I have just visited an integrator who fits out optical assembly lines, one customer site at a time. He needs a fibre alignment and laser welding workstation. It aligns a fibre to the laser diode in its package and welds it there. Volume is 12 a year.

**Work**
- 14-lead butterfly package, 30 × 12.7 mm, leads at 2.54 mm, fibre axis 5.5 mm above its base. Ferrule 1 mm across, 5 mm long.
- The package mount carries 2 kg. Its top changes by hand between products.
- Relative travel: 80 mm along the fibre, 40 across, 40 vertical, ±4° about vertical. Linear steps of 0.1 µm or finer.
- Grip on the ferrule: at least 10 N.

**Site laser**
- 1064 nm, standing apart, with two 200 µm fibres, NA 0.22, SMA 905 plugs.
- Both beams hit the ferrule at once, from opposite sides. Spot 0.65 mm at most. Each beam adjusts by 20 mm in three directions.

**Safety**
- Class 1 to EN 60825-1, with a view of the work.
- The enclosure opens by hand with 60 N at most. While it is open, no axis pushes with more than 150 N.

**Site**
- The floor shakes at 10 Hz and above; a fifth of that may reach the work.
- 230 V single phase, 570 W without the laser. Dry air at 5 to 6 bar, chiller water at 2 bar, argon.
- Door 1,000 × 2,050 mm, with the side tables off. Ceiling 2,300 mm with the enclosure open. Floor area 3.5 × 2.0 m. Total mass 1,000 kg.
- A seated operator needs knee room 650 wide, 500 deep and 680 high, and tables beside him for trays and a monitor.
- The integrator wants free M6 threads on the work table for his own equipment.

Our shop mills, turns, grinds, cuts, bends, welds and coats. Suppliers cover castings, mouldings, extrusions, optics, stone, motion parts and electronics.

The designer's answer:

## What the weld asks of the machine

Diode, ferrule and two beams must meet at one point and stay there. I fix that point 225 mm above the table and 335 mm behind its front edge, and build everything round it. The forces are small: 2 kg on the package mount, 34 N of hanging gripper axis, and an estimated 50 N to move a package axis with its leads. Stiffness, play and floor vibration decide the sizes.

## Layout choices

| Question | Chosen | Alternative | Why it loses |
|---|---|---|---|
| Table | granite, 1100 × 850 × 130, 355 kg | steel plate of equal mass | It is 48 mm thick. With E·t³ as the measure (50 GPa against 210), granite is over four times stiffer |
| Table thickness | 130 | 200 | Adds 190 kg to 865: over 1,000 kg |
| Who moves | package in y, x and yaw; gripper in z only | all straight axes on the gripper | Two more stages, 50 thick each, add 100 to a gripper overhang of 135 |
| Beam angle from vertical | 28° | 20° | 52 above the weld the beam's axis is 19 out, inside a gripper 21 wide to each side |
| Enclosure front | tilting hood | one-piece front sliding up | The face is 837 high from 911, so it would reach 2,585 under a 2,300 ceiling |

## Keeping the floor out

The slab floats on four sealed pneumatic isolators of 3 Hz and 200 kg each. About 520 kg stands on them, or 130 kg each. At 10 Hz they pass 1/((10/3)² − 1) = 0.10, before damping. The side tables bolt to the steel frame, so an elbow on a table does not push the slab.

Two pillars and two beams form the upright, with braces behind. Each weld head stands on its own riser, so a moving head does not bend the beam that holds the ferrule.

## Moving the package

From the slab up: base plate 15, y stage 50, x stage 50, yaw 45, fixture and package up to the fibre 65. That makes 225.

The overhead camera looks down 77.5 in front of the weld. The y stage therefore travels 100, from −80 to +20. The x and z stages travel 50.

All three stages use preloaded crossed roller rails and an 8 × 1 ball screw. A 0.095 N m servo gives 2π × 0.095 / 0.001 = 597 N, about 500 N after losses. I rate the drive at 300 N, against the 50 N needed. Glass scales read 0.05 µm at the carriage, so coupling wind-up does not enter the reading.

Yaw is a direct torque motor of 1.4 N m, against an estimated 1 N m, on two 6805 bearings. It has no gear play, and no brake.

## Holding a 1 mm ferrule

Two moving jaws would each bring 0.03 mm of pivot clearance to the fibre. So one jaw is pinned and screwed down, and its V groove alone places the ferrule. The other is a lever, pushed by a wedge of slope 1 in 3.

At 5 bar a 6 mm piston gives 14 N, about 10 N after its return spring. With 0.15 friction on both wedge faces, 15 N reaches the nose. Arms of 29 and 36 make that 12 N at the tip; the wedge also pushes the nose down, which leaves about 11 N. The tips end 0.6 below the fibre axis, which is 0.4 above the package's platform.

The vertical axis hangs on an air cylinder: 181 mm² × 0.19 MPa = 34 N. Its motor has a brake for when air or power fails.

## Two beams past one gripper

Lenses of f 40 and f 115 image the 0.2 mm fibre to 0.2 × 115/40 = 0.58 mm. The beam between them is 2 × 40 × 0.22 = 18 mm wide.

Each head has three slides, 90 square and 35 high, with 25 travel. A self-locking screw actuator pushes against a return spring of 40 to 66 N; the actuator is rated at 90 N. On the leaning focus slide the head's weight pulls with about 13 N, a third of the weakest spring force. The stops lie 7.5 inward and 17.5 outward. With head x and focus on their inner stops, the lens tube clears the gripper by 2.4.

## Shutting the light in

The hood, two leaning walls and a back wall stand on the slab. Brush pile closes the moving gaps, and dark liners take up stray light. The windows are OD 6 at 1064 nm. Two coded locks of 500 N read shut only when they hold.

Two friction gas springs of 150 ± 50 N carry the hood, whose weight asks 52 to 167 N of each. It stays where it is let go up to about 45° of its 61°; beyond that it rises to its stop. Nearly shut, 200 N holds 167. Springs of 120 ± 50 N would hold only 170 there, and a cold or tired one would let the hood sink onto a hand. The price is a harder pull to shut it: an estimated 65 N from fully open, against 52.

## Materials and processes for a dozen a year

Twelve stations do not repay patterns or moulds, so parts come from stock, plate and sheet.

| Pieces | Material | Process | What it asks of the shape |
|---|---|---|---|
| Legs, rails, rack posts | S235 tube | saw, drill, weld, powder coat | straight cuts; threads in 5 mm walls |
| Panels, walls, table tops | DC01, 1.5 to 2 mm | laser, bend | inside radius of one thickness |
| Hood | 5052 sheet, 6061 tube | laser, bend, saw, weld | light enough for the springs |
| Hinge posts | S235, 6 mm | laser, bend | one bent foot |
| Upright, stages, arms, risers | 6061-T6 | mill, anodise | fits masked |
| Lens and collimator tubes | 6061-T6 | turn | bores in line |
| Jaws; wedge | 420 stainless; phosphor bronze | mill, harden, grind; mill | flat profiles |
| Fixture sole and deck; nest | brass; copper | mill, gild | the nest leads heat to the cooler |
| Contact blocks | phenolic laminate | mill | insulates the leads |

The slab, isolators, rails, screws, motors, actuators, optics, locks and electronics are bought; only the driver board for the head actuators is our own.

## Leads, hoses and knees

Most moving leads are clipped to a tie bar behind the upright and drop through a sealed slot in the slab. Those of the hood and the head y slides reach the slot past the pillars. Leads from the package stack arch or hang in loops, so travel does not draw them tight. Mains, air, argon and laser control enter at the rear panel; delivery fibres and water enter through the back wall.

Gauges sit in a recessed tray, so the knee room keeps its depth.

## Building and servicing it

1. Weld and coat the frame; fit isolators, electrics and panels.
2. Bolt pillars, braces and risers to the slab from below, then lower it.
3. Add the beams and build up the heads.
4. Build each screw stage on the bench and bolt it down on dowels. Add yaw, fixture and gripper.
5. Add the front bar, walls and hood; dock the tables, lay the leads with the rear panel off, and prove the interlocks.

A cover glass changes alone, behind its own ring. The fixture deck comes off by four thumb screws, once its leads and gas hoses are freed, and returns on two dowels. The nest under it comes off by two low knurled screws.

## Check against the brief

| Target | Verdict |
|---|---|
| Travel 80 / 40 / 40 mm, ±4° | Met: 100 / 50 / 50 between bumpers, 97 / 47 / 47 between limit forks, ±5° |
| Steps of 0.1 µm | To be tested; scales read 0.05 µm |
| 2 kg on the mount | Met: 20 N, where a single roller of the size 3 rails bears over 100 N; the drives give 300 N |
| Package and ferrule | Met: the nest is cut for a fibre axis 5.5 up, each side has seven contacts at 2.54, and the groove takes 1 mm |
| Mount top changed by hand | Missed in part: deck and nest come off by knurled screws, but the deck's leads and hoses have no plugs, and the cooler's lead is clipped under the deck's tray. Plugs beside the deck, their room in the moving loops and another way for the cooler's lead have to be worked out; the model doesn't have them, and that holds up its release. The nest's screws stand 60 apart, as at 50 a head 12 across would strike its post by 1.5; whether fingers press the nest hard enough onto its cooler has to be tested |
| Grip 10 N | To be tested; about 11 N worked out, and friction decides it |
| Site laser's fibres | Met at the heads, by SMA 905 sockets; not shown at the back wall's couplers, where the site's fibres plug in. Those are drawn with a plain 12 mm socket; couplers for SMA 905 have to be chosen, and tested at the laser's power |
| Both beams at once, from opposite sides | Met: a head on each side, both aimed at the ferrule |
| Spot 0.65 mm | To be tested; the image is 0.58 mm, and a plano-convex lens would add about 0.03. The cone widens by 0.15 per mm, so focus has to hold within 0.3 |
| Beam adjustment 20 mm | Met: 25 mm on each slide |
| Class 1 | To be tested |
| View of the work | Met: the window's middle is 17 above the weld |
| Opening force 60 N | To be tested; about 41 N estimated at the side pulls. Springs of 120 N would ask about 60 N, which leaves nothing in hand; those of 150 N bring it to 60 × (167 − 100)/(167 − 70) = 41 N |
| 150 N while open | To be tested; straight stages limited to 100 N, head actuators peak at 110 N. Yaw's peak of 4 N m passes 150 N within 27 of its axis, so its amplifier needs a safe torque limit too |
| A fifth of floor motion | To be tested; 0.10 undamped |
| 230 V, 570 W | To be tested; a supply at least 90% efficient and a flat monitor of 30 W make 480/0.9 + 30 = 563 W at full load. A tube monitor of 90 W would leave nothing for the supply's losses |
| Air, water, argon | Met: a port for each; the jaws are worked out at 5 bar, and 0.5 l/min of water takes under 1 bar of the 2 |
| Door 1,000 × 2,050 | Met: 863 × 1,830 |
| Ceiling 2,300 | Met: 2,077 |
| Floor 3.5 × 2.0 m | Met: 3.1 × 1.7 m with leads |
| 1,000 kg | To be weighed; 865 kg estimated |
| Knee room | Met: 766 × 589 × 770, beside the air filter |
| Side tables | Met: two, with a monitor stand |
| Free M6 threads | Met: eight inside the walls, four at each side in a pattern of 50 × 100, with 100 of height free of slides and leads. Four more at the front edge would not do alone: two lie under the shut hood's front lip and two outside the enclosure |

I accept these trade-offs. Yaw is free when power is off. The screw stages have a cover strip but no other seals. Clearances of 2.4 at the lens tubes and 0.4 at the jaw tips call for careful setting. The second stays open: the gripper can run 4 below the weld and its limit fork trips only after 2.5, so the jaws would strike the package first. That fork has to move up to trip within the 0.4; 44 of travel above the weld remains. A 100 N push at the top of a side wall's front post moves it by an estimated 2 mm.

design.py (build123d, millimetres) builds the pieces and their assembly, and ends with product, the parts list, where each made piece names the folder of its shop programs. Its other words: bodies: what moves as one, the first standing still; joins: how the copies of a body hold; joints: a tree, each at 0 in the pose drawn; stops: copies that meet at the end of a range; loops: pins that close a linkage; couples: gears, screws, belts and cables; followers: pushed along until they touch; springs: their two ends; cables: drawn only; order: each copy with the way it comes from, and how far; show: about six seconds of the product at work; bends: pressed aside as the other moves; carries: the load of its use; yearly: how many are made in a year; spec: the ratings, loads, sizes and flows of such a product; drives: what moves each axis; tools: tool points with their payload. Part 1 of 6:

FILE: design.py
"""Fibre alignment and laser welding workstation.

A package rides on a y, x and yaw stack on a granite slab. Tweezers on a vertical stage hold the ferrule, and two weld heads on
three slides each fire at it from both sides. A locked visor hood with brush seals shuts the beams in; the electrics sit behind the knee panel.
"""
import math
from collections import namedtuple
from contextlib import contextmanager
from functools import cache

from build123d import *


UP, DOWN, RIGHT, LEFT, REAR, FRONT = (Vector(v) for v in ((0, 0, 1), (0, 0, -1), (1, 0, 0), (-1, 0, 0), (0, 1, 0), (0, -1, 0)))
SIDES = (-1, 1)
CUT = Mode.SUBTRACT


def sin(degrees):
    return math.sin(math.radians(degrees))


def cos(degrees):
    return math.cos(math.radians(degrees))


def tan(degrees):
    return math.tan(math.radians(degrees))


def span(size, middle=0):
    return middle - size / 2, middle + size / 2


def grid(dx, dy, x=0, y=0):
    return [(u, v) for u in span(dx, x) for v in span(dy, y)]


# ---- Fasteners
PITCH = {2: 0.4, 2.5: 0.45, 3: 0.5, 4: 0.7, 5: 0.8, 6: 1, 8: 1.25, 10: 1.5, 12: 1.75, 16: 2}
CLEAR = {2: 2.4, 2.5: 2.9, 3: 3.4, 4: 4.5, 5: 5.5, 6: 6.6, 8: 9, 10: 11, 16: 17.5}  # ISO 273
SPOTFACE = {3: 6, 4: 8, 5: 10, 6: 11, 8: 15, 10: 18, 16: 28}
CAP_HEAD = {2: (3.8, 1.5), 2.5: (4.5, 2), 3: (5.5, 2.5), 4: (7, 3), 5: (8.5, 4), 6: (10, 5), 8: (13, 6), 10: (16, 8), 16: (24, 14)}
BUTTON_HEAD = {3: (5.7, 2), 4: (7.6, 2.5), 5: (9.5, 3), 6: (10.5, 4), 8: (14, 5)}
LEAD_IN, PRESS, SLIP = 0.5, -0.02, 0.03
DOWEL_D, DOWEL_L, DOWEL_DEPTH = 3, 10, 6
DOWEL_PRESS, DOWEL_SLIP = DOWEL_D + PRESS, DOWEL_D + SLIP
CLINCH_D, GLAND_D, CLIP_H = 5.4, 12, 8  # M4 clinch nut, M12x1.5 gland, axis of a cable clip
STEM_D, STEM_HOLE = 10, 10.5  # M10x1 panel stems
BUTTON_D, BUTTON_HOLE = 22, 22.5  # IEC 60947-5-1
SKIN, THIN = 2, 1.5  # sheet gauges
SHEET_BREAK = 0.3  # on the cut edges of panels

# ---- Slab and frame
SLAB_W, SLAB_D, SLAB_T, TABLE = 1100, 850, 130, 900
SLAB_SPOTFACE, SLAB_WASHER = (28, 16), (10.5, 25, 4)  # the washer spreads a bolt's 27 kN to 70 MPa on the stone
SLOT_W, SLOT_D, SLOT_Y = 400, 50, 720  # way for the leads
ENTRY_H, ENTRY_RIM, ENTRY_SQUEEZE, ENTRY_BOLTS = 10, (6, 2.5), 0.5, grid(240, SLOT_D + 36, 0, SLOT_Y)
SPARE_INSERTS = [(side * x, y) for side in SIDES for x, y in [(395, 68), (523, 68), *grid(50, 100, 445, 450)]]  # the grids lie inside the walls
LEG, LEG_WALL, LEG_R, LEG_Z = 130, 5, 10, (52, 750)
LEG_X, LEG_Y = 475, (70, SLAB_D - 70)
LEG_PLATE, FOOT_PLATE_T, CAP_T = 126, 12, 10
ISOLATOR_D, ISOLATOR_FLANGE, ISOLATOR_HOLES = 90, 3, grid(86, 86)
BAY = 2 * LEG_X - LEG
TUBE, TUBE_WALL, TUBE_R, RAIL_Z = 60, 5, 10, (105, 720)
SIDE_RAIL_L = LEG_Y[1] - LEG_Y[0] - LEG
PANEL_Z = (75, 750)
PANEL_ROWS, PANEL_INSET, PANEL_SCREW, PANEL_HOLE = (140, 350, 560), 45, 5, 7
DOCK_Y = span(250, SLAB_D / 2)

# ---- Rack bay
RACK_Y, REAR_RAIL_Y = 597, 805
RACK_X, RACK_W, RACK_PITCH = -130, 482.6, 465  # 19 inch panel, IEC 60297
POST, POST_X = 40, (*span(RACK_PITCH, RACK_X), 380)
POST_Z = (RAIL_Z[0] + TUBE / 2, RAIL_Z[1] - TUBE / 2)
RACK_ROWS = (235, 360, 485, 610)
RACK_COLUMNS = [POST_X[0] + k * RACK_PITCH / 4 for k in range(5)]
FILLER_COLUMNS = (150, POST_X[2])
RACK_HOLES = [(x, z) for x in RACK_COLUMNS for z in RAIL_Z] + [(x, z) for x in POST_X[:2] for z in RACK_ROWS]
FILLER_HOLES = [(x, z) for x in FILLER_COLUMNS for z in RAIL_Z] + [(POST_X[2], z) for z in RACK_ROWS[1:3]]
REAR_COLUMNS = (-370, 0, 370)
REAR_HOLES = [(x, z) for x in REAR_COLUMNS for z in RAIL_Z]
TRAY_AT, TRAY_W, TRAY_H, TRAY_D = (-169, 288), 262, 210, 42
GAUGES, REGULATOR_AT, FLOWMETERS = [(-152, 358), (-82, 358), (-152, 267)], (-82, 267), [(-249, 280), (-213, 280)]
TOGGLES, PILOT_AT = grid(70, 100, -117, 264), (-303, 420)
BACKPLATE_Z, BACKPLATE_T, BACKPLATE_ROWS, DEVICE_Z = (445, 685), 5, (465, 665), 560
EAR, EAR_T, STRIP_H = 14, 3, 2.5
Device = namedtuple("Device", "w h d x")
SUPPLY, RELAY, BREAKER = Device(60, 125, 125, [-310]), Device(45, 100, 115, [-235]), Device(54, 90, 70, [50])
AMPLIFIER, VALVES = Device(36, 120, 90, [-170, -120, -70, -20]), Device(50, 80, 60, [330])
COMPUTER, DIODE_DRIVER = Device(150, 300, 130, [215]), Device(120, 215, 90, [-170])
SHELF_T, SHELF_Y, SHELF_UNIT_Y = 5, (645, 822), 745
BOARD_W, BOARD_H, BOARD_T, BOARD_X, BOARD_LIFT = 160, 100, 1.6, 205, 8  # Eurocard
BOARD_HOLES = grid(BOARD_W - 10, BOARD_H - 10) + [(0, y) for y in span(BOARD_H - 10)]
BRIDGES, OUTPUTS = [(25 * (k - 2.5), 35) for k in range(6)], [(72, y) for y in (-12, -22, -32)]  # sockets on the board
INLETS, HEADER = [(-71, -32), (-71, -17)], (0, -34)
FAN_AT, FAN, FAN_HOLES = (250, 365), 120, grid(105, 105)
MAINS_AT, AIR_AT, OUTLET_AT, EARTH_AT = (-330, 330), (-370, 420), (-330, 240), (-10, 470)
GAS_AT, LASER_AT, PANEL_EARTH_AT, FRAME_EARTH_AT = (-370, 380), (-200, 350), (-275, 330), (-345, 740)
GLANDS = [(OUTLET_AT[0] + x, OUTLET_AT[1]) for x in (28, 0, -28, -56)]
FILTER_AT, FILTER_PITCH = (180, 720), 60
GROMMET_D = 32

# ---- Upright
UPRIGHT_Y, UPRIGHT_W, UPRIGHT_T = 470, 670, 40
SEAMS, UPRIGHT_TOP = (1303, 1430), 1665
PILLAR_W, PILLAR_PITCH = 90, 50
PILLAR_X = (UPRIGHT_W - PILLAR_W) / 2
BRACE_X, BRACE_T, BRACE_D, BRACE_BOLTS = 275, 40, 270, (35, 235)
BEAM_BOLT_Z = (1462, 1547, 1632)
BEAM_DOWEL_X, BEAM_DOWEL_D = 200, 8
DOWEL_SLOT_L, DOWEL_SLOT_W, DOWEL_SLOT_DEPTH = 12, BEAM_DOWEL_D + SLIP, 12
TIE_BAR, TIE_AT, FIBRE_CLIP_X = 20, (590, 1195), 244
TIES = {"left focus": (-215, 4), "yaw motor": (-104, 5), "yaw scale": (-88, 3), "left water": (-72, 4), "left camera": (-58, 5), "top camera": (-44, 5),
        "left gas": (-30, 4), "left contacts": (-15, 2), "cooler": (0, 2), "right contacts": (15, 2), "right gas": (30, 4), "jaws": (44, 4),
        "right camera": (58, 5), "right water": (72, 4), "x forks": (130, 2), "x scale": (150, 3), "x motor": (170, 5),
        "right focus": (215, 4)}  # place on the tie bar and diameter
TIE_Z = TIE_AT[1] + TIE_BAR / 2 + CLIP_H
ARCH_Y, ARCH_Z, LOOP_Y, LOOP_Z = (465, 505), 1275, 125, 1010  # service loops
PLUGS = [p for side in SIDES for p in [(side * 195, 1545), *grid(62, 60, side * 195, 1545)]]

# ---- Weld point
WELD_Y, WELD_Z = 335, 1125

# ---- Crossed roller guides, size 3
GUIDE_H, GUIDE_W, GUIDE_GAP, GUIDE_HOLE, GUIDE_PITCH, GUIDE_SEAT = 8, 9, 0.7, 5.5, 25, 4.9

# ---- Screw stages
Stage = namedtuple("Stage", "name width carriage travel guide mount")
LONG, SHORT = Stage("Long", 156, 160, 100, 150, 240), Stage("Short", 104, 104, 50, 100, 140)
STAGE_H, BED_T, RIB_TOP, DECK_TOP, END_TOP, END_T, SCREW_Z = 50, 10, 26, 43, 44, 18, 24
GUIDE_INSET, PAD_INSET, SENSOR_INSET, END_SCREW_INSET, PAD_PITCH = 20, 8, 6, 12, 88
BUMPER_T, BUMPER_Z, COVER_T, COVER_PITCH = 3, 39, 1, 36
NUT_D, NUT_PITCH, NUT_FLANGE, LUG_SETBACK, LUG_T = 14, 21, 4, 8, 14
BEARING_D, BEARING_W, JOURNAL_D, SHOULDER_T, SHIM = 19, 6, 6, 4, 0.1
MOUNT_L, MOUNT_W, MOUNT_PITCH, MOUNT_SEAT, SHAFT_L = 42, 54, 42, 10, 25
MOUNT_GAP = 0.5  # to the end plate, so that the spigot clamps the narrowest pair of bearings too
MOTOR_W, MOTOR_PILOT, MOTOR_PCD, MOTOR_FLANGE, MOTOR_L, BRAKE_L = 40, 30, 46, 5, 68, 36
MOTOR_HOLES = [(side * MOTOR_PCD / 2 * cos(45), side * MOTOR_PCD / 2 * sin(45)) for side in SIDES]
READER_PITCH, FORK_TAB, LEAD_WAY = 28, 10, (5, 16)
Y_RANGE, X_RANGE, Z_RANGE, YAW_RANGE = (-80, 20), (-25, 25), (-16, 34), (-5, 5)
Y_STAGE_Y, Z_STAGE_Z = WELD_Y + sum(Y_RANGE) / 2, 1540
BASE_X, BASE_Y, BASE_T = (-150, 210), (130, 465), 15
BASE_BOLTS = [(x, y) for x in (BASE_X[0] + 18, BASE_X[1] - 18) for y in (BASE_Y[0] + 18, BASE_Y[1] - 18)]
GUARD_X, GUARD_W, GUARD_Y, GUARD_H, GUARD_T = 18, 262, 150, 90, 3
GUARD_HOLES = [(x, GUARD_Y - 11) for x in span(220, GUARD_X)]

# ---- Yaw stage
YAW_Z = TABLE + BASE_T + 2 * STAGE_H
YAW_H, YAW_WALL_TOP, YAW_FLOOR, YAW_BOSS, YAW_SEAT, YAW_NOTCH = 45, 36, 6, 11, 14, 30
STATOR_D, STATOR_Z, ROTOR_BORE, ROTOR_Z = 85, 13, 52, 12
YAW_BEARING = (25, 37, 7)
YAW_PILOT, YAW_FLANGE_D, YAW_FLANGE_T, YAW_READER_Y, YAW_READER_PITCH = 12, 100, 7, 47.5, 16
TABLE_HOLES, TABLE_DOWELS = grid(50, 50), [(-8, y) for y in span(70)]
YAW_STOP_T, YAW_STOP_HOLES, YAW_LEAD_WAY = 6, [(x, 21) for x in span(56)], (-26, 14)

# ---- Fixture; heights from the yaw table
FIXTURE_Z = YAW_Z + YAW_H
SOLE_W, SOLE_T, SPACER_L, DECK_T, COOLER_T, NEST_FOOT = 104, 12, 16, 10, 4, 6
DECK_W, DECK_D, DECK_HOLES = 118, 104, grid(84, 72)
DECK_Z = SOLE_T + SPACER_L
NEST_PITCH, NEST_DOWELS, DECK_DOWELS = 60, [(11, y) for y in span(48)], [(x, 10) for x in span(72)]
WATER_D, ELBOW_X, ELBOW_L = 5, 8, 16
PACKAGE_W, PACKAGE_L, PACKAGE_FLOOR, PACKAGE_HOLES = 12.7, 30, 1.5, grid(9, 26)  # 14-lead butterfly
FIBRE_H, FERRULE_D, LEAD_H, LEAD_T, LEAD_PITCH = 5.5, 1, 4.4, 0.2, 2.54
NEST_TOP = WELD_Z - FIBRE_H - FIXTURE_Z
NEST_PIN_D, NEST_PINS, SNOUT_POST = 2.5, PACKAGE_HOLES[1:3], (0, 17)
CONTACT_X, HEEL_X, LEDGE_H, BLOCK_PITCH, STRIP_PEGS = 15, 31, 23, 38, span(16)
PAD_T, PAD_SQUEEZE = 1.5, 0.3
HEEL_H = NEST_TOP + LEAD_H + LEAD_T + PAD_T - PAD_SQUEEZE - DECK_Z - DECK_T
CLAMP_W, CLAMP_T, TONGUE_W, TOE_AT, TOE = 30, 6, 12, PACKAGE_HOLES[3], 4
TOE_DROP, CLAMP_HINGE, KNUCKLE, CLAMP_SHOULDER = LEAD_H + LEAD_T - PACKAGE_FLOOR, (45, HEEL_H + CLAMP_T / 2), (9, 4), 7
CLAMP_OPEN = round(math.degrees(math.atan2(CLAMP_T / 2, -CLAMP_SHOULDER) - math.asin(KNUCKLE[1] / math.hypot(CLAMP_T / 2, CLAMP_SHOULDER))))
BLOCK_DOWELS, INSERT_D, INSERT_L = [(CLAMP_HINGE[0], y) for y in span(BLOCK_PITCH)], 7, 10
LEAD_TRAY_HOLES, LEAD_TRAY_Y = [(x, 45) for x in span(14)], 88
TRAY_CLIPS = {"left gas": -42, "left contacts": -CONTACT_X, "right contacts": CONTACT_X, "right gas": 42}
NOZZLE_AT, NOZZLE_H, NOZZLE_PORT, SPOUT_L = (26, 42), 35, 12, 27
HANDLE_X, REST_Y, REST_PITCH = -52, -40, 20

# ---- Gripper
GRIP_LIFT = 12  # above the weld point; the axis runs on 4 below it, and its limit fork trips after 2.5
GRIP_Z = WELD_Z + GRIP_LIFT
CARRIAGE_Z = Z_STAGE_Z - sum(Z_RANGE) / 2
LIFT_PLATE_T, ARM_W, ARM_PITCH = 12, 40, 50
JAW_T, JAW_OPEN, JAW_PIVOT, PIVOT_D, NOSE, NOSE_R, JAW_SPRING_Z = 5, 1.2, (8, 36), 3, (5, 65), 2.5, 32
JAW_ROOM, JAW_FLANK, TIP_W, TIP_DROP = JAW_T + 0.1, 4, 1.6, 0.6
GROOVE_X = -0.8  # where the gripped ferrule lies; the open tips pass it at 0
VEE_FACE, VEE_ROOT = GROOVE_X - 0.3, GROOVE_X - FERRULE_D / 2 / sin(45)
FIXED_JAW_PINS, FIXED_JAW_SCREW = [(-8, 45), (-10, 70)], (-10, 58)
WEDGE_T, WEDGE_SLOPE, WEDGE_STROKE, WEDGE_ROOM_Z = 6, 1 / 3, 5, 53  # the wedge is too steep to lock itself
GRIP_STROKE = (JAW_OPEN - GROOVE_X - FERRULE_D / 2) / JAW_PIVOT[1] * ((NOSE[1] - JAW_PIVOT[1]) / WEDGE_SLOPE + NOSE[0] - JAW_PIVOT[0])
Spring = namedtuple("Spring", "wire d coils free fitted")
JAW_SPRING = Spring(0.3, 3, 10, 15, 2 * (JAW_PIVOT[0] - 2))
GRIP_W, GRIP_D, GRIP_SPAN, GRIP_ROOF, LID_T = 42, 20, (30, 95), 80, 3
GRIP_HOLES, LID_HOLES = [(x, 87.5) for x in span(26)], grid(35, 17, 0, 65.5)
GRIP_CHIN, GRIP_CHEEK = 22, 52
CAMERA_W, CAMERA_L, CAMERA_T, CAMERA_HOLES = 46, 75, 29, [(-14, -26), (14, 26)]
CAMERA_Y, CAMERA_Z = 272, 1348
C_MOUNT, C_MOUNT_PITCH, LENS_MOUNT = 25.4, 0.794, (0, -CAMERA_L / 2, CAMERA_T / 2)  # C-mount, 1"-32 UN
COVER_W, COVER_TOP, COVER_NOSE, COVER_BOTTOM = 112, (375, 1640), (275, 1463), 1407
COVER_HOLES = [(x, z) for x, upper in zip(span(COVER_W + 24), (1618, 1505)) for z in (1448, upper)]
YOKE_T, YOKE_HOLES = 18, [(286, 1418), (286, 1444)]
COWL_Y, COWL_Z, COWL_HOLES = 385, (1642, 1790), [(x, 1654) for x in span(70)]
COWL_CLIP = (454, 1778)
BALANCE_X, BALANCE_Z, BALANCE_EAR, BALANCE_PORT = 78, 1560, (1455, 1500), (15, 0, 12)
BALANCE_Y = UPRIGHT_Y - STAGE_H - LIFT_PLATE_T / 2
BALANCE_HOLES = [(96, 1525), (96, 1640)]

# ---- Head slides
SLIDE, SLIDE_H, SLIDE_GUIDE, SLIDE_GUIDE_Y = 90, 35, 75, 24
SLIDE_RANGE = (-7.5, 17.5)  # the inner stops keep the lens tubes off the gripper
SLIDE_BED, SLIDE_RIB, SLIDE_HOLES, SLIDE_DOWELS = 12, 16, grid(75, 75), [(x, 0) for x in span(78)]
PUSH_Z, PUSH_LUG, BARREL_D, ACTUATOR_L, SPRING_SEAT = 14.5, (8.5, 14.5), 9.5, 88, -SLIDE / 2
SPRING_PLATE_T, SPRING_PLATE_HOLES = 3, [(y, PUSH_Z) for y in span(21)]
RETURN_SPRING = Spring(1.2, 10, 30, 110, PUSH_LUG[0] - SPRING_SEAT)
SPRING_GUIDE_D, SPRING_GUIDE_L = 7, 44

# ---- Weld heads
TILT, FOCUS_AT, HEAD_OFFSET, WORKING_DISTANCE = 28, 250, 38, 102
RISER_X, RISER_W, RISER_D, RISER_H, RISER_PITCH = 275, 120, 100, 210, 70
RISER_DOWELS = [(0, y) for y in span(RISER_PITCH)]
ARM_Z, ARM_FLANGE, ARM_WEB = TABLE + RISER_H + 2 * SLIDE_H, 12, 56
HEAD_L, HEAD_W, HEAD_H, HEAD_HOLES, HEAD_SEAT = 90, 54, 60, grid(75, 40), 27
SPIGOT_D, SPIGOT_L, CELL_D, CELL_L, CELL_PIN = 28, 14, 24, 30, 4
LENS_SEAT, COLLIMATOR_L, COLLIMATOR_SEAT = 15, 36, 12
SMA_FERRULE, SMA_REACH, SMA_THREAD, SMA_PITCH, SMA_NOSE, PLUG_L = 3.17, 9.8, 6.35, 0.706, 9, 78  # SMA 905, IEC 61754-22: 1/4"-36 UNS
S_MOUNT, S_MOUNT_PITCH = 12, 0.5  # S-mount
LENS_TUBE_L = FOCUS_AT - HEAD_L / 2 - WORKING_DISTANCE

# ---- Front bar and detector
BAR_L, BAR, BAR_Y, BAR_TOP, BAR_POST_X = 570, 30, 143, 1060, 262
MANDREL_X, FIBRE_CLAMP_X, CHUTE_HOLES = -128, (12, 98), [(-278, y) for y in span(16)]
DETECTOR_X, PLINTH_H, PLINTH_PITCH = 228, 26, 24
HAND_STAGE, HAND_STAGE_H, HAND_BED, HAND_TRAVEL = 50, 20, 6, 12
HAND_HOLES, HAND_TOP_PITCH = grid(36, 41), 20
ANGLE_H, ANGLE_T, ANGLE_STAGE_Z = 82, 8, 54

# ---- Enclosure
WALL_X, WALL_Y, WALL_H, WALL_D, WALL_LEAN, RAKE, LIGHT_LIP = 535, (130, 843), 605, 40, 6, 10, 12
WALL_BOLTS = [(WALL_X - 28, y) for y in (270, 520, 780)]
WALL_ROWS, BACK_BOLTS = (100, 300, 500), [(x, WALL_Y[1] - 18) for x in (-340, 0, 340)]
WALL_POST, WALL_POST_WALL, WALL_POST_R, WALL_POST_TOP, POST_SCREW_AT = 30, 3, 4, WALL_H - 5, 100
WALL_FOOT_X, WALL_FOOT_Y, WALL_FOOT_T, WALL_FOOT_BOLTS = (484, 531.5), (135.5, 254), 12, [(500, y) for y in (210, 240)]
FIBRE_PORT_X, FIBRE_PORT_Z = 215, 1130
WATER_PORTS = [(TIES[f"{hand} water"][0], TIE_Z) for hand in ("left", "right")]
PIVOT, HOOD_OPEN = (764, 1405), 61
HOOD_W, HOOD_EDGE, HOOD_FACE, HOOD_TOP, HOOD_BACK, HOOD_HEM, HOOD_LIP, HOOD_SIDE = 980, (38, 911), 850, 1830, 860, 1490, 52, 88
WINDOW, SLIT = (510, 300, 235), (250, 60, 700)  # wide, high, middle above the edge
REVEAL, REVEAL_WALL = 20, 2
HOOD_BUTTONS, STOP_AT = [(x, 50) for x in (-70, -25, 20, 65)], (412, 190)
PULL, PULL_AT, CHEEK_PLUG_AT = (110, 40), (150, 48), (48, 57)
PILE_W, PILE_H, PILE_PRESS, BRUSH_H, SEAL_PRESS = 7, 6, 1, 14, 1.5  # light seals
SILL_X, SILL_END, SILL_Z, JAMB_KNEE = 433, 700, TABLE + WALL_H + PILE_H - PILE_PRESS, 120
BUFFER_T, BUFFER_TOP = 8, 30
KEY_X, KEY_U, KEY_H, KEY_PITCH = 461, 48, 45, 26
HINGE_X, HINGE_T, HINGE_Y, HINGE_BOLTS = 399, 6, (560, 815), [(432, 590), (432, 785)]
STRUT_X, STRUT_FOOT, STRUT_LUG, STRUT_BODY, STRUT_STROKE = 414, (600, 1230), (640, 50), 400, 250
HOOD_BEAM, HOOD_BEAM_WALL, HOOD_BEAM_R, HOOD_BEAM_U = 40, 3, 4, 600
HOOD_LEADS, HOOD_CLIPS, ROOF_CLIP = {340: 3, 355: 4, 370: 5}, (410, 770), -340  # place across and diameter
HUB_PILOT, HUB_L, BUSH_D, PIN_D = 24, 14.5, 14, 12
SWITCH_AT, SWITCH_D, SWITCH_POST_H, SWITCH_EYE = (KEY_X, 171), 30, 28, 12
LAMP_AT, LAMP_T, LAMP_ROWS, LAMP_BOLTS = (-432, 232), 6, (120, 200), [(-460, 262), (-430, 262)]

# ---- Wing tables
WING_H, APRON, WING_TURN, WING_X, WING_Y = 835, 135, 45, 556, (245, 0)
LEFT_WING = [(-565, 0), (0, 0), (300, 300), (300, 1190), (-565, 1190)]
RIGHT_WING = [(0, 0), (430, 0), (430, 600), (-430, 600), (-430, 430)]
PEDESTAL_W, PEDESTAL_D, PEDESTAL_Z, PEDESTAL_PLATE = 260, 560, (25, 660), 5
LEFT_PEDESTALS, RIGHT_PEDESTALS = [(-425, 285, 0), (-100, 900, 90)], [(285, 285, 0)]
PEDESTAL_FEET, PEDESTAL_POSTS = grid(210, 500), [(0, y) for y in span(340)]
VENT_D, VENT_PITCH, VENT_AT = 6, 32, (107, 612)
LEFT_BEARERS = [("Short", -295, 155), ("Long", -160, 415), ("Long", -100, 940)]
RIGHT_BEARERS = [("Short", 155, 155), ("Long", 20, 415)]
BEARER_Z, DOCK_D = WING_H - SKIN - POST / 2, 20
STAND_X, STAND_Y, STAND_W, STAND_D, STAND_TOP, STAND_EDGE, STAND_SIDE = -25, 980, 560, 400, 1325, 60, 28
STAND_HOLES = grid(STAND_W - 40, 300, STAND_X, STAND_Y)
MONITOR_W, MONITOR_H, MONITOR_D = 500, 420, 45
KEYPAD_AT, KEYPAD_W, KEYPAD_D, KEYPAD_FRONT, KEYPAD_SLOPE = (-118, 540), 315, 170, 80, 30


# ======== Features: each works on the part that is being built

def outline(plane, corners):
    """A polygon; a third number rounds that corner."""
    with BuildSketch(plane) as sketch:
        Polygon(*[corner[:2] for corner in corners], align=None)
        for u, v, radius in (corner for corner in corners if len(corner) == 3):
            fillet(sketch.vertices().sort_by_distance((u, v, 0))[0], radius)
    return sketch.sketch


def oblong(u, v, radius=0):
    return [(*corner, radius) if radius else corner for corner in ((u[0], v[0]), (u[1], v[0]), (u[1], v[1]), (u[0], v[1]))]


def prism(plane, corners, bounds, mode=Mode.ADD):
    low, high = sorted(bounds)
    extrude(outline(plane.offset(low), corners), high - low, dir=plane.z_dir, mode=mode)


def block(x, y, z, mode=Mode.ADD, radius=0):
    prism(Plane.XY, oblong(x, y, radius), z, mode)


def turn(corners, mode=Mode.ADD):
    """A solid of revolution about z from (diameter, z) corners."""
    revolve(outline(Plane.XZ, [(d / 2, *rest) for d, *rest in corners]), Axis.Z, mode=mode)


def ring(bore, d, z):
    turn(oblong((bore, d), z))


def facing(point, way):
    return Plane(point, z_dir=way).location


def boss(points, way, d, length, mode=Mode.ADD):
    with Locations(*[facing(point, way) for point in points]):
        Cylinder(d / 2, length, align=(Align.CENTER, Align.CENTER, Align.MIN), mode=mode)


def drill(points, way, d, depth):
    """Holes into a face that looks along way."""
    boss(points, -Vector(way), d, depth, CUT)


def tap(points, way, d, depth):
    """Blind threads; the tap drill runs on by three pitches."""
    drill(points, way, d - PITCH[d], depth + 3 * PITCH[d])
    drill(points, way, d, depth)


def counterbore(points, way, d, depth, sunk):
    drill(points, way, CLEAR[d], depth)
    drill(points, way, SPOTFACE[d], sunk)


def seat(points, way, d, depth, lead=LEAD_IN):
    """Fitted bores with a lead-in."""
    drill(points, way, d, depth)
    with Locations(*[facing(point, way) for point in points]):
        Cone(d / 2, d / 2 + lead, lead, align=(Align.CENTER, Align.CENTER, Align.MAX), mode=CUT)


def dowel_holes(points, way, d=DOWEL_PRESS):
    """Reamed blind; the drill runs on."""
    drill(points, way, DOWEL_D - 0.2, DOWEL_DEPTH + 1)
    seat(points, way, d, DOWEL_DEPTH)


def hexagon(flats, z, mode=Mode.ADD):
    prism(Plane.XY, [(flats / 2 / cos(30) * cos(a), flats / 2 / cos(30) * sin(a)) for a in range(0, 360, 60)], z, mode)


def box_tube(plane, size, wall, radius, bounds):
    prism(plane, oblong(span(size), span(size), radius), bounds)
    prism(plane, oblong(span(size - 2 * wall), span(size - 2 * wall), radius - wall), bounds, CUT)


def at_x(x, points):
    return [(x, y, z) for y, z in points]


def at_y(y, points):
    return [(x, y, z) for x, z in points]


def at_z(z, points):
    return [(x, y, z) for x, y in points]


def shifted(points, du, dv):
    return [(u + du, v + dv, *rest) for u, v, *rest in points]


def left_of(a, b):
    return UP.cross(Vector(b) - Vector(a)).normalized()


def strip(plane, path, t, bounds):
    """Sheet bent along a path, with the metal on its left and an inside radius of one thickness."""
    normals = [left_of(a, b) for a, b in zip(path, path[1:])]
    near, far = [path[0]], [tuple(Vector(path[0]) + normals[0] * t)[:2]]
    for corner, m, n in zip(path[1:], normals, normals[1:]):
        inner = Vector(corner) + (m + n) * (t / (1 + m.dot(n)))
        radii = (2 * t, t) if m.cross(n).Z > 0 else (t, 2 * t)
        near.append((*corner, radii[0]))
        far.append((inner.X, inner.Y, radii[1]))
    prism(plane, [*near, path[-1], tuple(Vector(path[-1]) + normals[-1] * t)[:2], *far[::-1]], bounds)


def fold(plane, a, b, angle, t, leg=0):
    """A bend on the edge a to b of a sheet that lies on the plane, left of that edge, with a flat leg. Gives the leg's plane."""
    a, b = plane.from_local_coords(a), plane.from_local_coords(b)
    edge, width = Plane(b, x_dir=a - b, z_dir=plane.z_dir), (a - b).length
    centre = 2 * t if angle > 0 else -t
    section = outline(Plane(b, x_dir=edge.x_dir, z_dir=-edge.y_dir), oblong((0, width), (0, t)))
    revolve(section, Axis(b + edge.z_dir * centre, edge.x_dir * math.copysign(1, angle)), abs(angle))
    flange = Plane(edge.location * Pos(0, 0, centre) * Rot(angle, 0, 0) * Pos(0, 0, -centre))
    if leg:
        prism(flange, oblong((0, width), (0, leg)), (0, t))
    return flange


def pan(plane, corners, t, depth, angles=None, relief=0):
    """A sheet with a flange on each edge, from its outside corners, anticlockwise. Gives each flange's plane, width and leg.

    The first flange starts by relief after its corner."""
    angles = angles or [90] * len(corners)
    normals = [left_of(a, b) for a, b in zip(corners, corners[1:] + corners[:1])]
    setbacks = [2 * t * tan(angle / 2) for angle in angles]
    flat = []
    for k, corner in enumerate(corners):
        m, n, p, q = normals[k - 1], normals[k], setbacks[k - 1], setbacks[k]
        flat.append(Vector(corner) + (m * (p - q * m.dot(n)) + n * (q - p * m.dot(n))) / (1 - m.dot(n) ** 2))
    prism(plane, [(p.X, p.Y) for p in flat], (0, t))
    flanges = []
    starts = [flat[0] + (flat[1] - flat[0]).normalized() * relief, *flat[1:]]
    for a, b, angle, setback in zip(starts, flat[1:] + flat[:1], angles, setbacks):
        flanges.append((fold(plane, a, b, angle, t, depth - setback), (b - a).length, depth - setback))
    return flanges


# ======== Standard parts

@cache
def make_cap_screw(d, length):
    head, key = CAP_HEAD[d]
    with BuildPart() as screw:
        turn([(0, -length), (d, -length), (d, 0), (head, 0), (head, d), (0, d)])
        hexagon(key, (0.45 * d, d), CUT)
    return screw.part


@cache
def make_button_screw(d, length):
    head, key = BUTTON_HEAD[d]
    with BuildPart() as screw:
        turn([(0, -length), (d, -length), (d, 0), (head, 0), (head, 0.55 * d, 0.42 * d), (0, 0.55 * d)])
        hexagon(key, (0.2 * d, d), CUT)
    return screw.part


@cache
def make_set_screw(d, length):
    with BuildPart() as screw:
        turn([(0, -length), (d - 1, -length), (d, 0.5 - length), (d, 0), (0, 0)])
        hexagon(d / 2, (-1.5, 0), CUT)
    return screw.part


@cache
def make_shoulder_screw(d, length, thread, thread_length):
    with BuildPart() as screw:
        turn([(0, -thread_length), (thread, -thread_length), (thread, 0), (d - 0.04, 0), (d - 0.04, length), (d + 6, length),
              (d + 6, length + d - 3), (0, length + d - 3)])
        hexagon(d / 2, (length + 3, length + d), CUT)
    return screw.part


@cache
def make_nut(d, flats, height):
    with BuildPart() as nut:
        hexagon(flats, (0, height))
        drill([(0, 0, height)], UP, d, height)
    return nut.part


@cache
def make_thumb_screw(d, length):
    with BuildPart() as screw:
        turn([(0, -length), (d, -length), (d, 0), (2 * d, 0), (2 * d, 1.5 * d), (4 * d, 1.5 * d), (4 * d, 2.5 * d), (0, 2.5 * d)])
    return screw.part


@cache
def make_low_thumb_screw(d, length):
    with BuildPart() as screw:
        turn([(0, -length), (d, -length), (d, 0), (4 * d, 0), (4 * d, 2.5), (0, 2.5)])
    return screw.part


@cache
def make_sleeve(bore, d, length):
    """Washers, spacers, pins, windows and coil springs."""
    with BuildPart() as sleeve:
        ring(bore, d, (0, length))
    return sleeve.part


@cache
def make_outer_ring(bore, d, width):
    shield = (bore + d) / 2
    with BuildPart() as outer:
        turn([(bore, 0.3), (shield, 0.3), (shield, 0), (d, 0), (d, width), (shield, width), (shield, width - 0.3), (bore, width - 0.3)])
    return outer.part


@cache
def make_grommet():
    with BuildPart() as grommet:
        ring(GROMMET_D - 8, GROMMET_D + 4, (-SKIN - 2, 2))
        turn(oblong((GROMMET_D, GROMMET_D + 4), (-SKIN, 0)), CUT)
    return grommet.part


@cache
def make_clinch_nut():
    with BuildPart() as nut:
        turn([(4, -0.9), (CLINCH_D, -0.9), (CLINCH_D, 0), (7.9, 0), (7.9, 2), (4, 2)])
    return nut.part


@cache
def make_gland():
    with BuildPart() as gland:
        turn([(0, -8), (GLAND_D, -8), (GLAND_D, 5.5), (16.7, 5.5), (16.7, 17), (GLAND_D, 22), (0, 22)])
        hexagon(15, (0, 3.5))
        drill([(0, 0, 22)], UP, 6, 30)
    return gland.part


@cache
def make_cable_clip(d):
    """The lead runs along y."""
    with BuildPart() as clip:
        block(span(12), span(18), (0, 2), radius=2)
        block(span(d + 3), span(8), (2, CLIP_H + d / 2 + 1.5))
        drill([(0, 4, CLIP_H)], REAR, d, 8)
    return clip.part


@cache
def make_levelling_foot(d, pad, height):
    with BuildPart() as foot:
        turn([(0, 0), (pad, 0), (pad, d / 2), (1.5 * d, d), (d, d), (d, height), (0, height)])
        hexagon(1.25 * d, (d, 1.4 * d))
    return foot.part


# ======== Frame

@cache
def make_leg():
    with BuildPart() as leg:
        box_tube(Plane.XY, LEG, LEG_WALL, LEG_R, (0, LEG_Z[1] - LEG_Z[0]))
        drill([(LEG / 2, PANEL_INSET, z - LEG_Z[0]) for z in PANEL_ROWS], RIGHT, PANEL_SCREW, LEG)
    return leg.part


@cache
def make_foot_plate():
    with BuildPart() as plate:
        block(span(LEG_PLATE), span(LEG_PLATE), (0, FOOT_PLATE_T), radius=6)
        drill([(0, 0, FOOT_PLATE_T)], UP, 16, FOOT_PLATE_T)
    return plate.part


@cache
def make_leg_cap():
    with BuildPart() as cap:
        block(span(LEG_PLATE), span(LEG_PLATE), (0, CAP_T), radius=6)
        drill([(0, 0, CAP_T)], UP, ISOLATOR_D + 2, CAP_T)
        drill(at_z(CAP_T, ISOLATOR_HOLES), UP, 5, CAP_T)
    return cap.part


@cache
def make_isolator():
    with BuildPart() as isolator:
        block(span(110), span(110), (0, ISOLATOR_FLANGE), radius=12)
        ring(0, ISOLATOR_D, (-70, 0))
        ring(0, 70, (0, TABLE - SLAB_T - LEG_Z[1] - CAP_T))
        drill(at_z(0, ISOLATOR_HOLES), DOWN, CLEAR[5], ISOLATOR_FLANGE)
    return isolator.part


@cache
def make_side_rail():
    with BuildPart() as rail:
        box_tube(Plane.XZ, TUBE, TUBE_WALL, TUBE_R, span(SIDE_RAIL_L))
        drill([(TUBE / 2, y - SLAB_D / 2, 0) for y in DOCK_Y], RIGHT, PANEL_SCREW, TUBE_WALL)
    return rail.part


def cross_rail(columns):
    with BuildPart() as rail:
        box_tube(Plane.YZ, TUBE, TUBE_WALL, TUBE_R, span(BAY))
        drill([(x, -TUBE / 2, 0) for x in columns], FRONT, PANEL_SCREW, TUBE_WALL)
    return rail.part


@cache
def make_front_rail():
    return cross_rail([*RACK_COLUMNS, *FILLER_COLUMNS])


@cache
def make_rear_rail():
    return cross_rail(REAR_COLUMNS)


@cache
def make_rack_post():
    with BuildPart() as post:
        box_tube(Plane.XY, POST, TUBE_WALL, TUBE_R, (0, POST_Z[1] - POST_Z[0]))
        drill([(0, -POST / 2, z - POST_Z[0]) for z in RACK_ROWS], FRONT, PANEL_SCREW, TUBE_WALL)
        drill([(0, POST / 2, z - POST_Z[0]) for z in BACKPLATE_ROWS], REAR, PANEL_SCREW, TUBE_WALL)
    return post.part


def ear_holes(device):
    return [(0, y) for y in span(device.h + EAR)]


def make_shelf():
    with BuildPart() as shelf:
        block(span(BAY - 30), SHELF_Y, (0, SHELF_T), radius=5)
        drill([(unit.x[0] + v, SHELF_UNIT_Y, SHELF_T) for unit in (COMPUTER, DIODE_DRIVER) for _, v in ear_holes(unit)], UP, 4, SHELF_T)
        drill(at_z(SHELF_T, [FRAME_EARTH_AT]), UP, 4, SHELF_T)
    return shelf.part


OUTER_HOLES = [(y, z) for y in (LEG_Y[0] + PANEL_INSET, LEG_Y[1] - PANEL_INSET) for z in PANEL_ROWS]
INNER_HOLES = OUTER_HOLES[:len(PANEL_ROWS)] + [(y, z) for y in DOCK_Y for z in RAIL_Z]
PANEL_FRONT = LEG_Y[0] - LEG / 2 + LEG_R
FILTER_HOLES = [(y, FILTER_AT[1] - 45) for y in span(FILTER_PITCH, FILTER_AT[0])]
HOSE_AT = (FILTER_AT[0] + 95, FILTER_AT[1] - 50)


@cache
def make_outer_panel():
    with BuildPart() as panel:
        prism(Plane.YZ, oblong((PANEL_FRONT, SLAB_D - PANEL_FRONT), PANEL_Z, 3), span(THIN))
        drill(at_x(THIN / 2, OUTER_HOLES), RIGHT, PANEL_HOLE, THIN)
        drill([(THIN / 2, y, RAIL_Z[1]) for y in DOCK_Y], RIGHT, 24, THIN)
    return panel.part


def make_left_knee_panel():
    with BuildPart() as panel:
        strip(Plane.XY, [(RACK_X - RACK_W / 2 + BAY / 2 - 1, RACK_Y), (0, RACK_Y), (0, PANEL_FRONT)], THIN, PANEL_Z)
        drill(at_x(THIN, INNER_HOLES + FILTER_HOLES), RIGHT, PANEL_HOLE, THIN)
        drill([(THIN, *HOSE_AT)], RIGHT, GROMMET_D, THIN)
    return panel.part


def make_right_knee_panel():
    with BuildPart() as panel:
        prism(Plane.YZ, oblong((PANEL_FRONT, RACK_Y - 6), PANEL_Z, 3), (-THIN, 0))
        drill(at_x(0, INNER_HOLES), RIGHT, PANEL_HOLE, THIN)
    return panel.part


def make_rack_panel():
    with BuildPart() as panel:
        prism(Plane.XZ, oblong(span(RACK_W, RACK_X), PANEL_Z, 2), (0, SKIN))
        prism(Plane.XZ, oblong(span(TRAY_W, TRAY_AT[0]), span(TRAY_H, TRAY_AT[1]), 3), (0, SKIN), CUT)
        prism(Plane.XZ, oblong(span(6, 65), (145, 680), 2), (0, SKIN), CUT)  # air slot
        drill(at_y(0, RACK_HOLES), REAR, PANEL_HOLE, SKIN)
        drill(at_y(0, [PILOT_AT]), REAR, STEM_HOLE, SKIN)
    return panel.part


def make_gauge_tray():
    with BuildPart() as tray:
        pan(Plane.XY, oblong(span(TRAY_W + 6), span(TRAY_H + 6)), SKIN, TRAY_D)
        drill(at_z(SKIN, shifted([*GAUGES, REGULATOR_AT, *FLOWMETERS, *TOGGLES], -TRAY_AT[0], -TRAY_AT[1])), UP, STEM_HOLE, SKIN)
    return tray.part


def make_filler_panel():
    with BuildPart() as panel:
        prism(Plane.XZ, oblong((RACK_X + RACK_W / 2 + 1, BAY / 2 - 5), PANEL_Z, 2), (0, SKIN))
        drill(at_y(0, FILLER_HOLES), REAR, PANEL_HOLE, SKIN)
    return panel.part


def make_rear_panel():
    with BuildPart() as panel:
        prism(Plane.XZ, oblong(span(BAY - 12), PANEL_Z, 3), (-SKIN, 0))
        for z in range(-40, 41, 10):
            prism(Plane.XZ, oblong(span(88, FAN_AT[0]), span(6, FAN_AT[1] + z), 2), (-SKIN, 0), CUT)
            prism(Plane.XZ, oblong(span(160, -200), span(6, DEVICE_Z + z), 2), (-SKIN, 0), CUT)
        drill(at_y(0, REAR_HOLES), FRONT, PANEL_HOLE, SKIN)
        drill(at_y(0, shifted(FAN_HOLES, *FAN_AT)), FRONT, CLEAR[4], SKIN)
        for ports, d in (([MAINS_AT, LASER_AT], BUTTON_HOLE), ([AIR_AT, GAS_AT], STEM_HOLE), (GLANDS, GLAND_D + 0.5), ([PANEL_EARTH_AT], CLEAR[4])):
            drill(at_y(0, ports), FRONT, d, SKIN)
    return panel.part


def make_backplate():
    with BuildPart() as plate:
        prism(Plane.XZ, oblong((POST_X[0] - 15, POST_X[2] + 15), BACKPLATE_Z, 5), (-BACKPLATE_T, 0))
        drill([(x, 0, z) for x in POST_X for z in BACKPLATE_ROWS], FRONT, PANEL_HOLE, BACKPLATE_T)
        ears = [(x, DEVICE_Z + v) for unit in (SUPPLY, RELAY, BREAKER, AMPLIFIER, VALVES) for x in unit.x for _, v in ear_holes(unit)]
        drill(at_y(0, [*ears, EARTH_AT]), FRONT, 4, BACKPLATE_T)
        drill(at_y(0, shifted(BOARD_HOLES, BOARD_X, DEVICE_Z)), FRONT, 3, BACKPLATE_T)
    return plate.part


def make_driver_board():
    with BuildPart() as board:
        block(span(BOARD_W), span(BOARD_H), (0, BOARD_T))
        drill(at_z(BOARD_T, BOARD_HOLES), UP, 3.2, BOARD_T)
    return board.part


@cache
def make_device(w, h, d):
    """A bought box with two ears, cooling slots and a terminal strip at each end"""
    with BuildPart() as unit:
        block(span(w), span(h), (0, d), radius=2)
        block(span(w - 10), span(h + 2 * EAR), (0, EAR_T))
        block(span(w - 10), span(h + 2 * STRIP_H), span(16, d / 2))
        drill([(0, y, EAR_T) for y in span(h + EAR)], UP, CLEAR[4], EAR_T)
        for y in (-h / 4, 0, h / 4):
            block(span(w - 12), span(4, y), (d - 2, d), CUT)
    return unit.part


def make_fan():
    with BuildPart() as fan:
        block(span(FAN), span(FAN), (0, 25), radius=6)
        drill([(0, 0, 25)], UP, FAN - 5, 25)
        ring(0, 42, (0, 24))
        block(span(FAN - 2), span(5), (0, 3))
        block(span(5), span(FAN - 2), (0, 3))
        drill(at_z(25, FAN_HOLES), UP, 4, 25)
    return fan.part


@cache
def make_gauge():
    with BuildPart() as gauge:
        turn([(0, -16), (STEM_D, -16), (STEM_D, 0), (54, 0), (54, 26, 2), (44, 26), (44, 23), (46, 23), (46, 22), (0, 22)])
    return gauge.part


@cache
def make_gauge_dial():
    with BuildPart() as dial:
        ring(0, 46, (22, 23))
        prism(Plane.XY, [(-4, -6), (14, 14), (-6, -4)], (23, 24))
    return dial.part


def make_regulator():
    with BuildPart() as regulator:
        turn([(0, -16), (STEM_D, -16), (STEM_D, 0), (40, 0), (40, 12), (56, 12), (54, 36, 4), (0, 36)])
    return regulator.part


@cache
def make_flowmeter():
    with BuildPart() as meter:
        block(span(26), span(150), (0, 26), radius=2)
        block(span(10), (-40, 62), (23, 26), CUT, 4)
        boss([(0, -58, 26)], UP, 14, 10)
        ring(0, STEM_D, (-16, 0))
    return meter.part


@cache
def make_toggle_valve():
    with BuildPart() as valve:
        turn([(0, -16), (STEM_D, -16), (STEM_D, 0), (18, 0), (18, 12), (5, 12), (7, 28, 2), (0, 28)])
    return valve.part


def make_pilot_lamp():
    with BuildPart() as lamp:
        block(span(22), span(22), (0, 6), radius=2)
        ring(0, STEM_D, (-16, 0))
    return lamp.part


@cache
def make_air_inlet():
    with BuildPart() as inlet:
        hexagon(14, (0, 12))
        ring(0, STEM_D, (-16, 0))
        drill([(0, 0, 12)], UP, 6, 28)
    return inlet.part


def make_mains_inlet():
    with BuildPart() as inlet:
        block(span(34), span(56), (0, 22), radius=4)
        block(span(24), (-22, -4), (8, 22), CUT, 3)
        block(span(18), (6, 20), (22, 25))
        ring(0, BUTTON_D, (-28, 0))
    return inlet.part


def make_laser_socket():
    with BuildPart() as socket:
        turn([(0, -28), (BUTTON_D, -28), (BUTTON_D, 0), (28, 0), (28, 3), (23, 3), (23, 16), (19, 16), (19, 4), (0, 4)])
        block(span(3), (8, 10), (4, 16))  # key
    return socket.part


def make_air_filter():
    with BuildPart() as unit:
        block((0, 8), span(FILTER_PITCH + 30), (-60, 25))
        block((8, 48), span(FILTER_PITCH + 40), (-15, 25), radius=4)
        boss([(28, y, -15) for y in span(FILTER_PITCH)], DOWN, 36, 95)
        boss([(28, y, -110) for y in span(FILTER_PITCH)], DOWN, 10, 12)
        drill(at_x(0, shifted(FILTER_HOLES, -FILTER_AT[0], -FILTER_AT[1])), LEFT, 6, 12)
    return unit.part


# ======== Slab and upright

def mirrored(points):
    return [(side * x, y) for side in SIDES for x, y in points]


SLAB_BOLTS = mirrored([(x, UPRIGHT_Y + UPRIGHT_T / 2) for x in span(PILLAR_PITCH, PILLAR_X)] + [(x, WELD_Y) for x in span(RISER_PITCH, RISER_X)]
                      + [(BRACE_X, UPRIGHT_Y + UPRIGHT_T + y) for y in BRACE_BOLTS])
SLAB_DOWELS = mirrored([(PILLAR_X, UPRIGHT_Y + UPRIGHT_T / 2), (BRACE_X, UPRIGHT_Y + UPRIGHT_T + BRACE_D / 2), *shifted(RISER_DOWELS, RISER_X, WELD_Y)])
INSERTS = {6: mirrored([*WALL_BOLTS, SWITCH_AT]) + BACK_BOLTS + LAMP_BOLTS + ENTRY_BOLTS + SPARE_INSERTS,
           8: BASE_BOLTS + mirrored([*HINGE_BOLTS, *WALL_FOOT_BOLTS, (BAR_POST_X, BAR_Y)])}
INSERT_DEPTH = 22


def make_slab():
    with BuildPart() as slab:
        block(span(SLAB_W), (0, SLAB_D), (-SLAB_T, 0))
        chamfer(slab.edges(), 3)
        block(span(SLOT_W), span(SLOT_D, SLOT_Y), (-SLAB_T, 0), CUT, 20)
        drill(at_z(-SLAB_T, SLAB_BOLTS), DOWN, CLEAR[10], SLAB_T)
        drill(at_z(-SLAB_T, SLAB_BOLTS), DOWN, *SLAB_SPOTFACE)
        seat(at_z(0, SLAB_DOWELS), UP, BEAM_DOWEL_D + 0.1, 14)
        for d, points in INSERTS.items():
            drill(at_z(0, points), UP, d, INSERT_DEPTH)
    return slab.part


def make_cable_entry():
    """A kerb round the slab's slot."""
    with BuildPart() as frame:
        block(span(SLOT_W + 30), span(SLOT_D + 56), (0, ENTRY_H), radius=8)
        block(span(SLOT_W), span(SLOT_D), (0, ENTRY_H), CUT)
        block(span(SLOT_W + 2 * ENTRY_RIM[0]), span(SLOT_D + 2 * ENTRY_RIM[0]), (0, ENTRY_RIM[1]), CUT)
        drill(at_z(ENTRY_H, shifted(ENTRY_BOLTS, 0, -SLOT_Y)), UP, CLEAR[6], ENTRY_H)
    return frame.part


def make_entry_seal():
    """It grips each lead, and shuts the slot against light, spills and the rack's air."""
    with BuildPart() as seal:
        block(span(SLOT_W), span(SLOT_D), (0, ENTRY_H))
        block(span(SLOT_W + 2 * ENTRY_RIM[0] - 3), span(SLOT_D + 2 * ENTRY_RIM[0] - 3), (-ENTRY_SQUEEZE, ENTRY_RIM[1]))  # the frame squeezes its rim by a sixth
        for x, y, d in ENTRIES:
            drill([(x, y - SLOT_Y, ENTRY_H)], UP, d, ENTRY_H + ENTRY_SQUEEZE)
    return seal.part


@cache
def make_pillar():
    height = SEAMS[0] - TABLE
    with BuildPart() as pillar:
        prism(Plane.XZ, oblong(span(PILLAR_W), (0, height), 2), span(UPRIGHT_T))
        tap([(x, 0, 0) for x in span(PILLAR_PITCH)], DOWN, 10, 25)
        tap([(x, 0, height) for x in span(PILLAR_PITCH)], UP, 10, 25)
        seat([(0, 0, 0)], DOWN, BEAM_DOWEL_D + SLIP, 14)
    return pillar.part


@cache
def make_brace():
    height = UPRIGHT_TOP - TABLE
    with BuildPart() as brace:
        prism(Plane.YZ, [(0, 0), (BRACE_D, 0), (BRACE_D, 70, 20), (60, height, 10), (0, height)], span(BRACE_T))
        prism(Plane.YZ, [(50, 60, 16), (220, 60, 16), (156, 270, 16), (50, 270, 16)], span(BRACE_T), CUT)
        tap([(0, y, 0) for y in BRACE_BOLTS], DOWN, 10, 25)
        seat([(0, BRACE_D / 2, 0)], DOWN, BEAM_DOWEL_D + SLIP, 14)
        tap([(0, 0, z - TABLE) for z in BEAM_BOLT_Z], FRONT, 16, 32)
        drill([(BRACE_T / 2, TIE_AT[0] - UPRIGHT_Y - UPRIGHT_T, TIE_AT[1] - TABLE)], RIGHT, CLEAR[6], BRACE_T)
    return brace.part


def make_tie_bar():
    half = BRACE_X - BRACE_T / 2
    with BuildPart() as bar:
        block(span(2 * half), span(TIE_BAR), span(TIE_BAR))
        for side in SIDES:
            tap([(side * half, 0, 0)], RIGHT * side, 6, 14)
    return bar.part


LOWER_BEAM_BOLTS = mirrored([(x, UPRIGHT_T / 2) for x in span(PILLAR_PITCH, PILLAR_X)])
BEAM_DOWELS = mirrored([(BEAM_DOWEL_X, UPRIGHT_T / 2)])
DOWEL_SEAT_AT, DOWEL_SLOT_AT = at_z(SEAMS[1] - Z_STAGE_Z, BEAM_DOWELS)

def make_lower_beam():
    height = SEAMS[1] - SEAMS[0]
    with BuildPart() as beam:
        block(span(UPRIGHT_W), (0, UPRIGHT_T), (0, height))
        chamfer(beam.faces().sort_by(Axis.Y)[0].edges(), 2)
        counterbore(at_z(height, LOWER_BEAM_BOLTS), UP, 10, height, height - 80)
        seat(at_z(height, BEAM_DOWELS), UP, BEAM_DOWEL_D + PRESS, 14)
    return beam.part


def make_upper_beam():
    """Its origin lies on the front face, behind the middle of the vertical stage."""
    def face(points):
        return at_y(0, shifted(points, 0, -Z_STAGE_Z))

    with BuildPart() as beam:
        block(span(UPRIGHT_W), (0, UPRIGHT_T), (SEAMS[1] - Z_STAGE_Z, UPRIGHT_TOP - Z_STAGE_Z))
        chamfer(beam.faces().sort_by(Axis.Y)[0].edges(), 2)
        counterbore(face(mirrored([(BRACE_X, z) for z in BEAM_BOLT_Z])), FRONT, 16, UPRIGHT_T, 18)
        tap(face(PLUGS), FRONT, 8, 14)
        tap(face(COWL_HOLES) + [(v, 0, u) for u, v in bed_holes(SHORT)], FRONT, 5, 17)
        dowel_holes([(v, 0, u) for u, v in bed_dowels(SHORT)], FRONT)
        tap(face(BALANCE_HOLES), FRONT, 6, 14)
        tap(face(COVER_HOLES), FRONT, 4, 10)
        seat([DOWEL_SEAT_AT], DOWN, BEAM_DOWEL_D + SLIP, 14)
        with BuildSketch(Plane(DOWEL_SLOT_AT)):  # the left dowel places the beam; the right one only squares it, and is free along it
            SlotOverall(DOWEL_SLOT_L, DOWEL_SLOT_W)
        extrude(amount=DOWEL_SLOT_DEPTH, mode=CUT)
        chamfer(beam.edges(Select.LAST).group_by(Axis.Z)[0], LEAD_IN)
    return beam.part


# ======== Crossed roller guides

def guide_stations(length):
    return [GUIDE_PITCH * (k + 0.5) - length / 2 for k in range(length // GUIDE_PITCH)]


def guide_holes(length, y):
    return [(x, side * y) for side in SIDES for x in guide_stations(length)]


def preload_stations(length):
    return span(length - 2 * GUIDE_PITCH)


@cache
def make_fixed_rail(length):
    middle = GUIDE_H / 2
    with BuildPart() as rail:
        prism(Plane.YZ, [(-GUIDE_W, 0), (-GUIDE_GAP, 0), (-GUIDE_GAP, middle - 1.4), (-2.1, middle), (-GUIDE_GAP, middle + 1.4),
                         (-GUIDE_GAP, GUIDE_H), (-GUIDE_W, GUIDE_H)], span(length))
        prism(Plane.YZ, [(-2.1, middle), (0, middle - 2.1), (2.1, middle), (0, middle + 2.1)], span(length * 2 / 3))
        counterbore([(x, -GUIDE_HOLE, GUIDE_H) for x in guide_stations(length)], UP, 3, GUIDE_H, GUIDE_H - GUIDE_SEAT)
    return rail.part


@cache
def make_moving_rail(length):
    middle = GUIDE_H / 2
    with BuildPart() as rail:
        prism(Plane.YZ, [(GUIDE_W, 0), (GUIDE_GAP, 0), (GUIDE_GAP, middle - 1.45), (2.15, middle), (GUIDE_GAP, middle + 1.45),
                         (GUIDE_GAP, GUIDE_H), (GUIDE_W, GUIDE_H)], span(length))
        drill([(x, GUIDE_HOLE, GUIDE_H) for x in guide_stations(length)], UP, 4, GUIDE_H)
    return rail.part


def carriage_body(length, width, guide, guide_y, rib, skirt, top, sunk):
    """A plate on the moving rails, with a skirt outside each and preload screws in one."""
    under = rib + GUIDE_H
    block(span(length), span(width), (skirt, top), radius=2)
    block(span(length), span(2 * (guide_y + GUIDE_W)), (skirt, under), CUT)
    block(span(length), span(2 * guide_y), (under, under + 1), CUT)
    counterbore(at_z(top, guide_holes(guide, guide_y + GUIDE_HOLE)), UP, 4, top - under, sunk)
    drill([(x, -width / 2, rib + GUIDE_H / 2) for x in preload_stations(guide)], FRONT, 3, width / 2 - guide_y - GUIDE_W)


# ======== Screw stages: x runs along the travel, toward the motor

def room(stage):
    """From the middle to an end plate."""
    return (stage.carriage + stage.travel) / 2 + BUMPER_T


def guide_line(stage):
    return stage.width / 2 - GUIDE_INSET


def bed_holes(stage):
    return grid(stage.mount, stage.width - 2 * PAD_INSET)


def bed_dowels(stage):
    return [(x, 0) for x in span(stage.mount)]


def pad_dowels(stage):
    return [(0, y) for y in span(stage.width - 2 * PAD_INSET)]


def pad_holes(stage):
    return grid(PAD_PITCH, stage.width - 2 * PAD_INSET)


@cache
def stage_bed(stage):
    line, edge = guide_line(stage), stage.width / 2 - SENSOR_INSET
    with BuildPart() as bed:
        block(span(2 * (room(stage) + END_T)), span(stage.width), (0, BED_T), radius=2)
        for side in SIDES:
            block(span(2 * room(stage)), (side * (line - 13), side * (line - 1)), (BED_T, RIB_TOP))
            block(span(2 * room(stage)), (side * (line - 13), side * (line - GUIDE_W)), (RIB_TOP, RIB_TOP + 4))
        tap(at_z(RIB_TOP, guide_holes(stage.guide, line - GUIDE_HOLE)), UP, 3, 7)
        counterbore(at_z(BED_T, bed_holes(stage)), UP, 5, BED_T, 4)
        dowel_holes(at_z(0, bed_dowels(stage)), DOWN, DOWEL_SLIP)
        drill(at_z(BED_T, grid(2 * room(stage) + END_T, stage.width - 2 * END_SCREW_INSET)), UP, 4, BED_T)
        drill([(x, edge, BED_T) for x in span(READER_PITCH)] + [(x, FORK_TAB - edge, BED_T) for x in span(stage.travel)], UP, 3, BED_T)
    return bed.part


@cache
def stage_carriage(stage):
    line, lug = guide_line(stage), stage.carriage / 2 - LUG_SETBACK
    with BuildPart() as carriage:
        carriage_body(stage.carriage, stage.width, stage.guide, line, RIB_TOP, RIB_TOP, STAGE_H, 6)
        block(span(stage.carriage), span(2 * line - 4), (DECK_TOP, STAGE_H), CUT)  # the cover passes between the pads
        block((lug - LUG_T, lug), span(30), (SCREW_Z - 10, RIB_TOP + GUIDE_H + 1))
        seat([(lug, 0, SCREW_Z)], RIGHT, NUT_D, LUG_T)
        drill([(lug, y, SCREW_Z) for y in span(NUT_PITCH)], RIGHT, 3, LUG_T)
        tap(at_z(STAGE_H, pad_holes(stage)), UP, 5, 10)
        dowel_holes(at_z(STAGE_H, pad_dowels(stage)), UP)
        dowel_holes([(0, SENSOR_INSET - stage.width / 2, RIB_TOP)], DOWN)  # flag pin
    return carriage.part
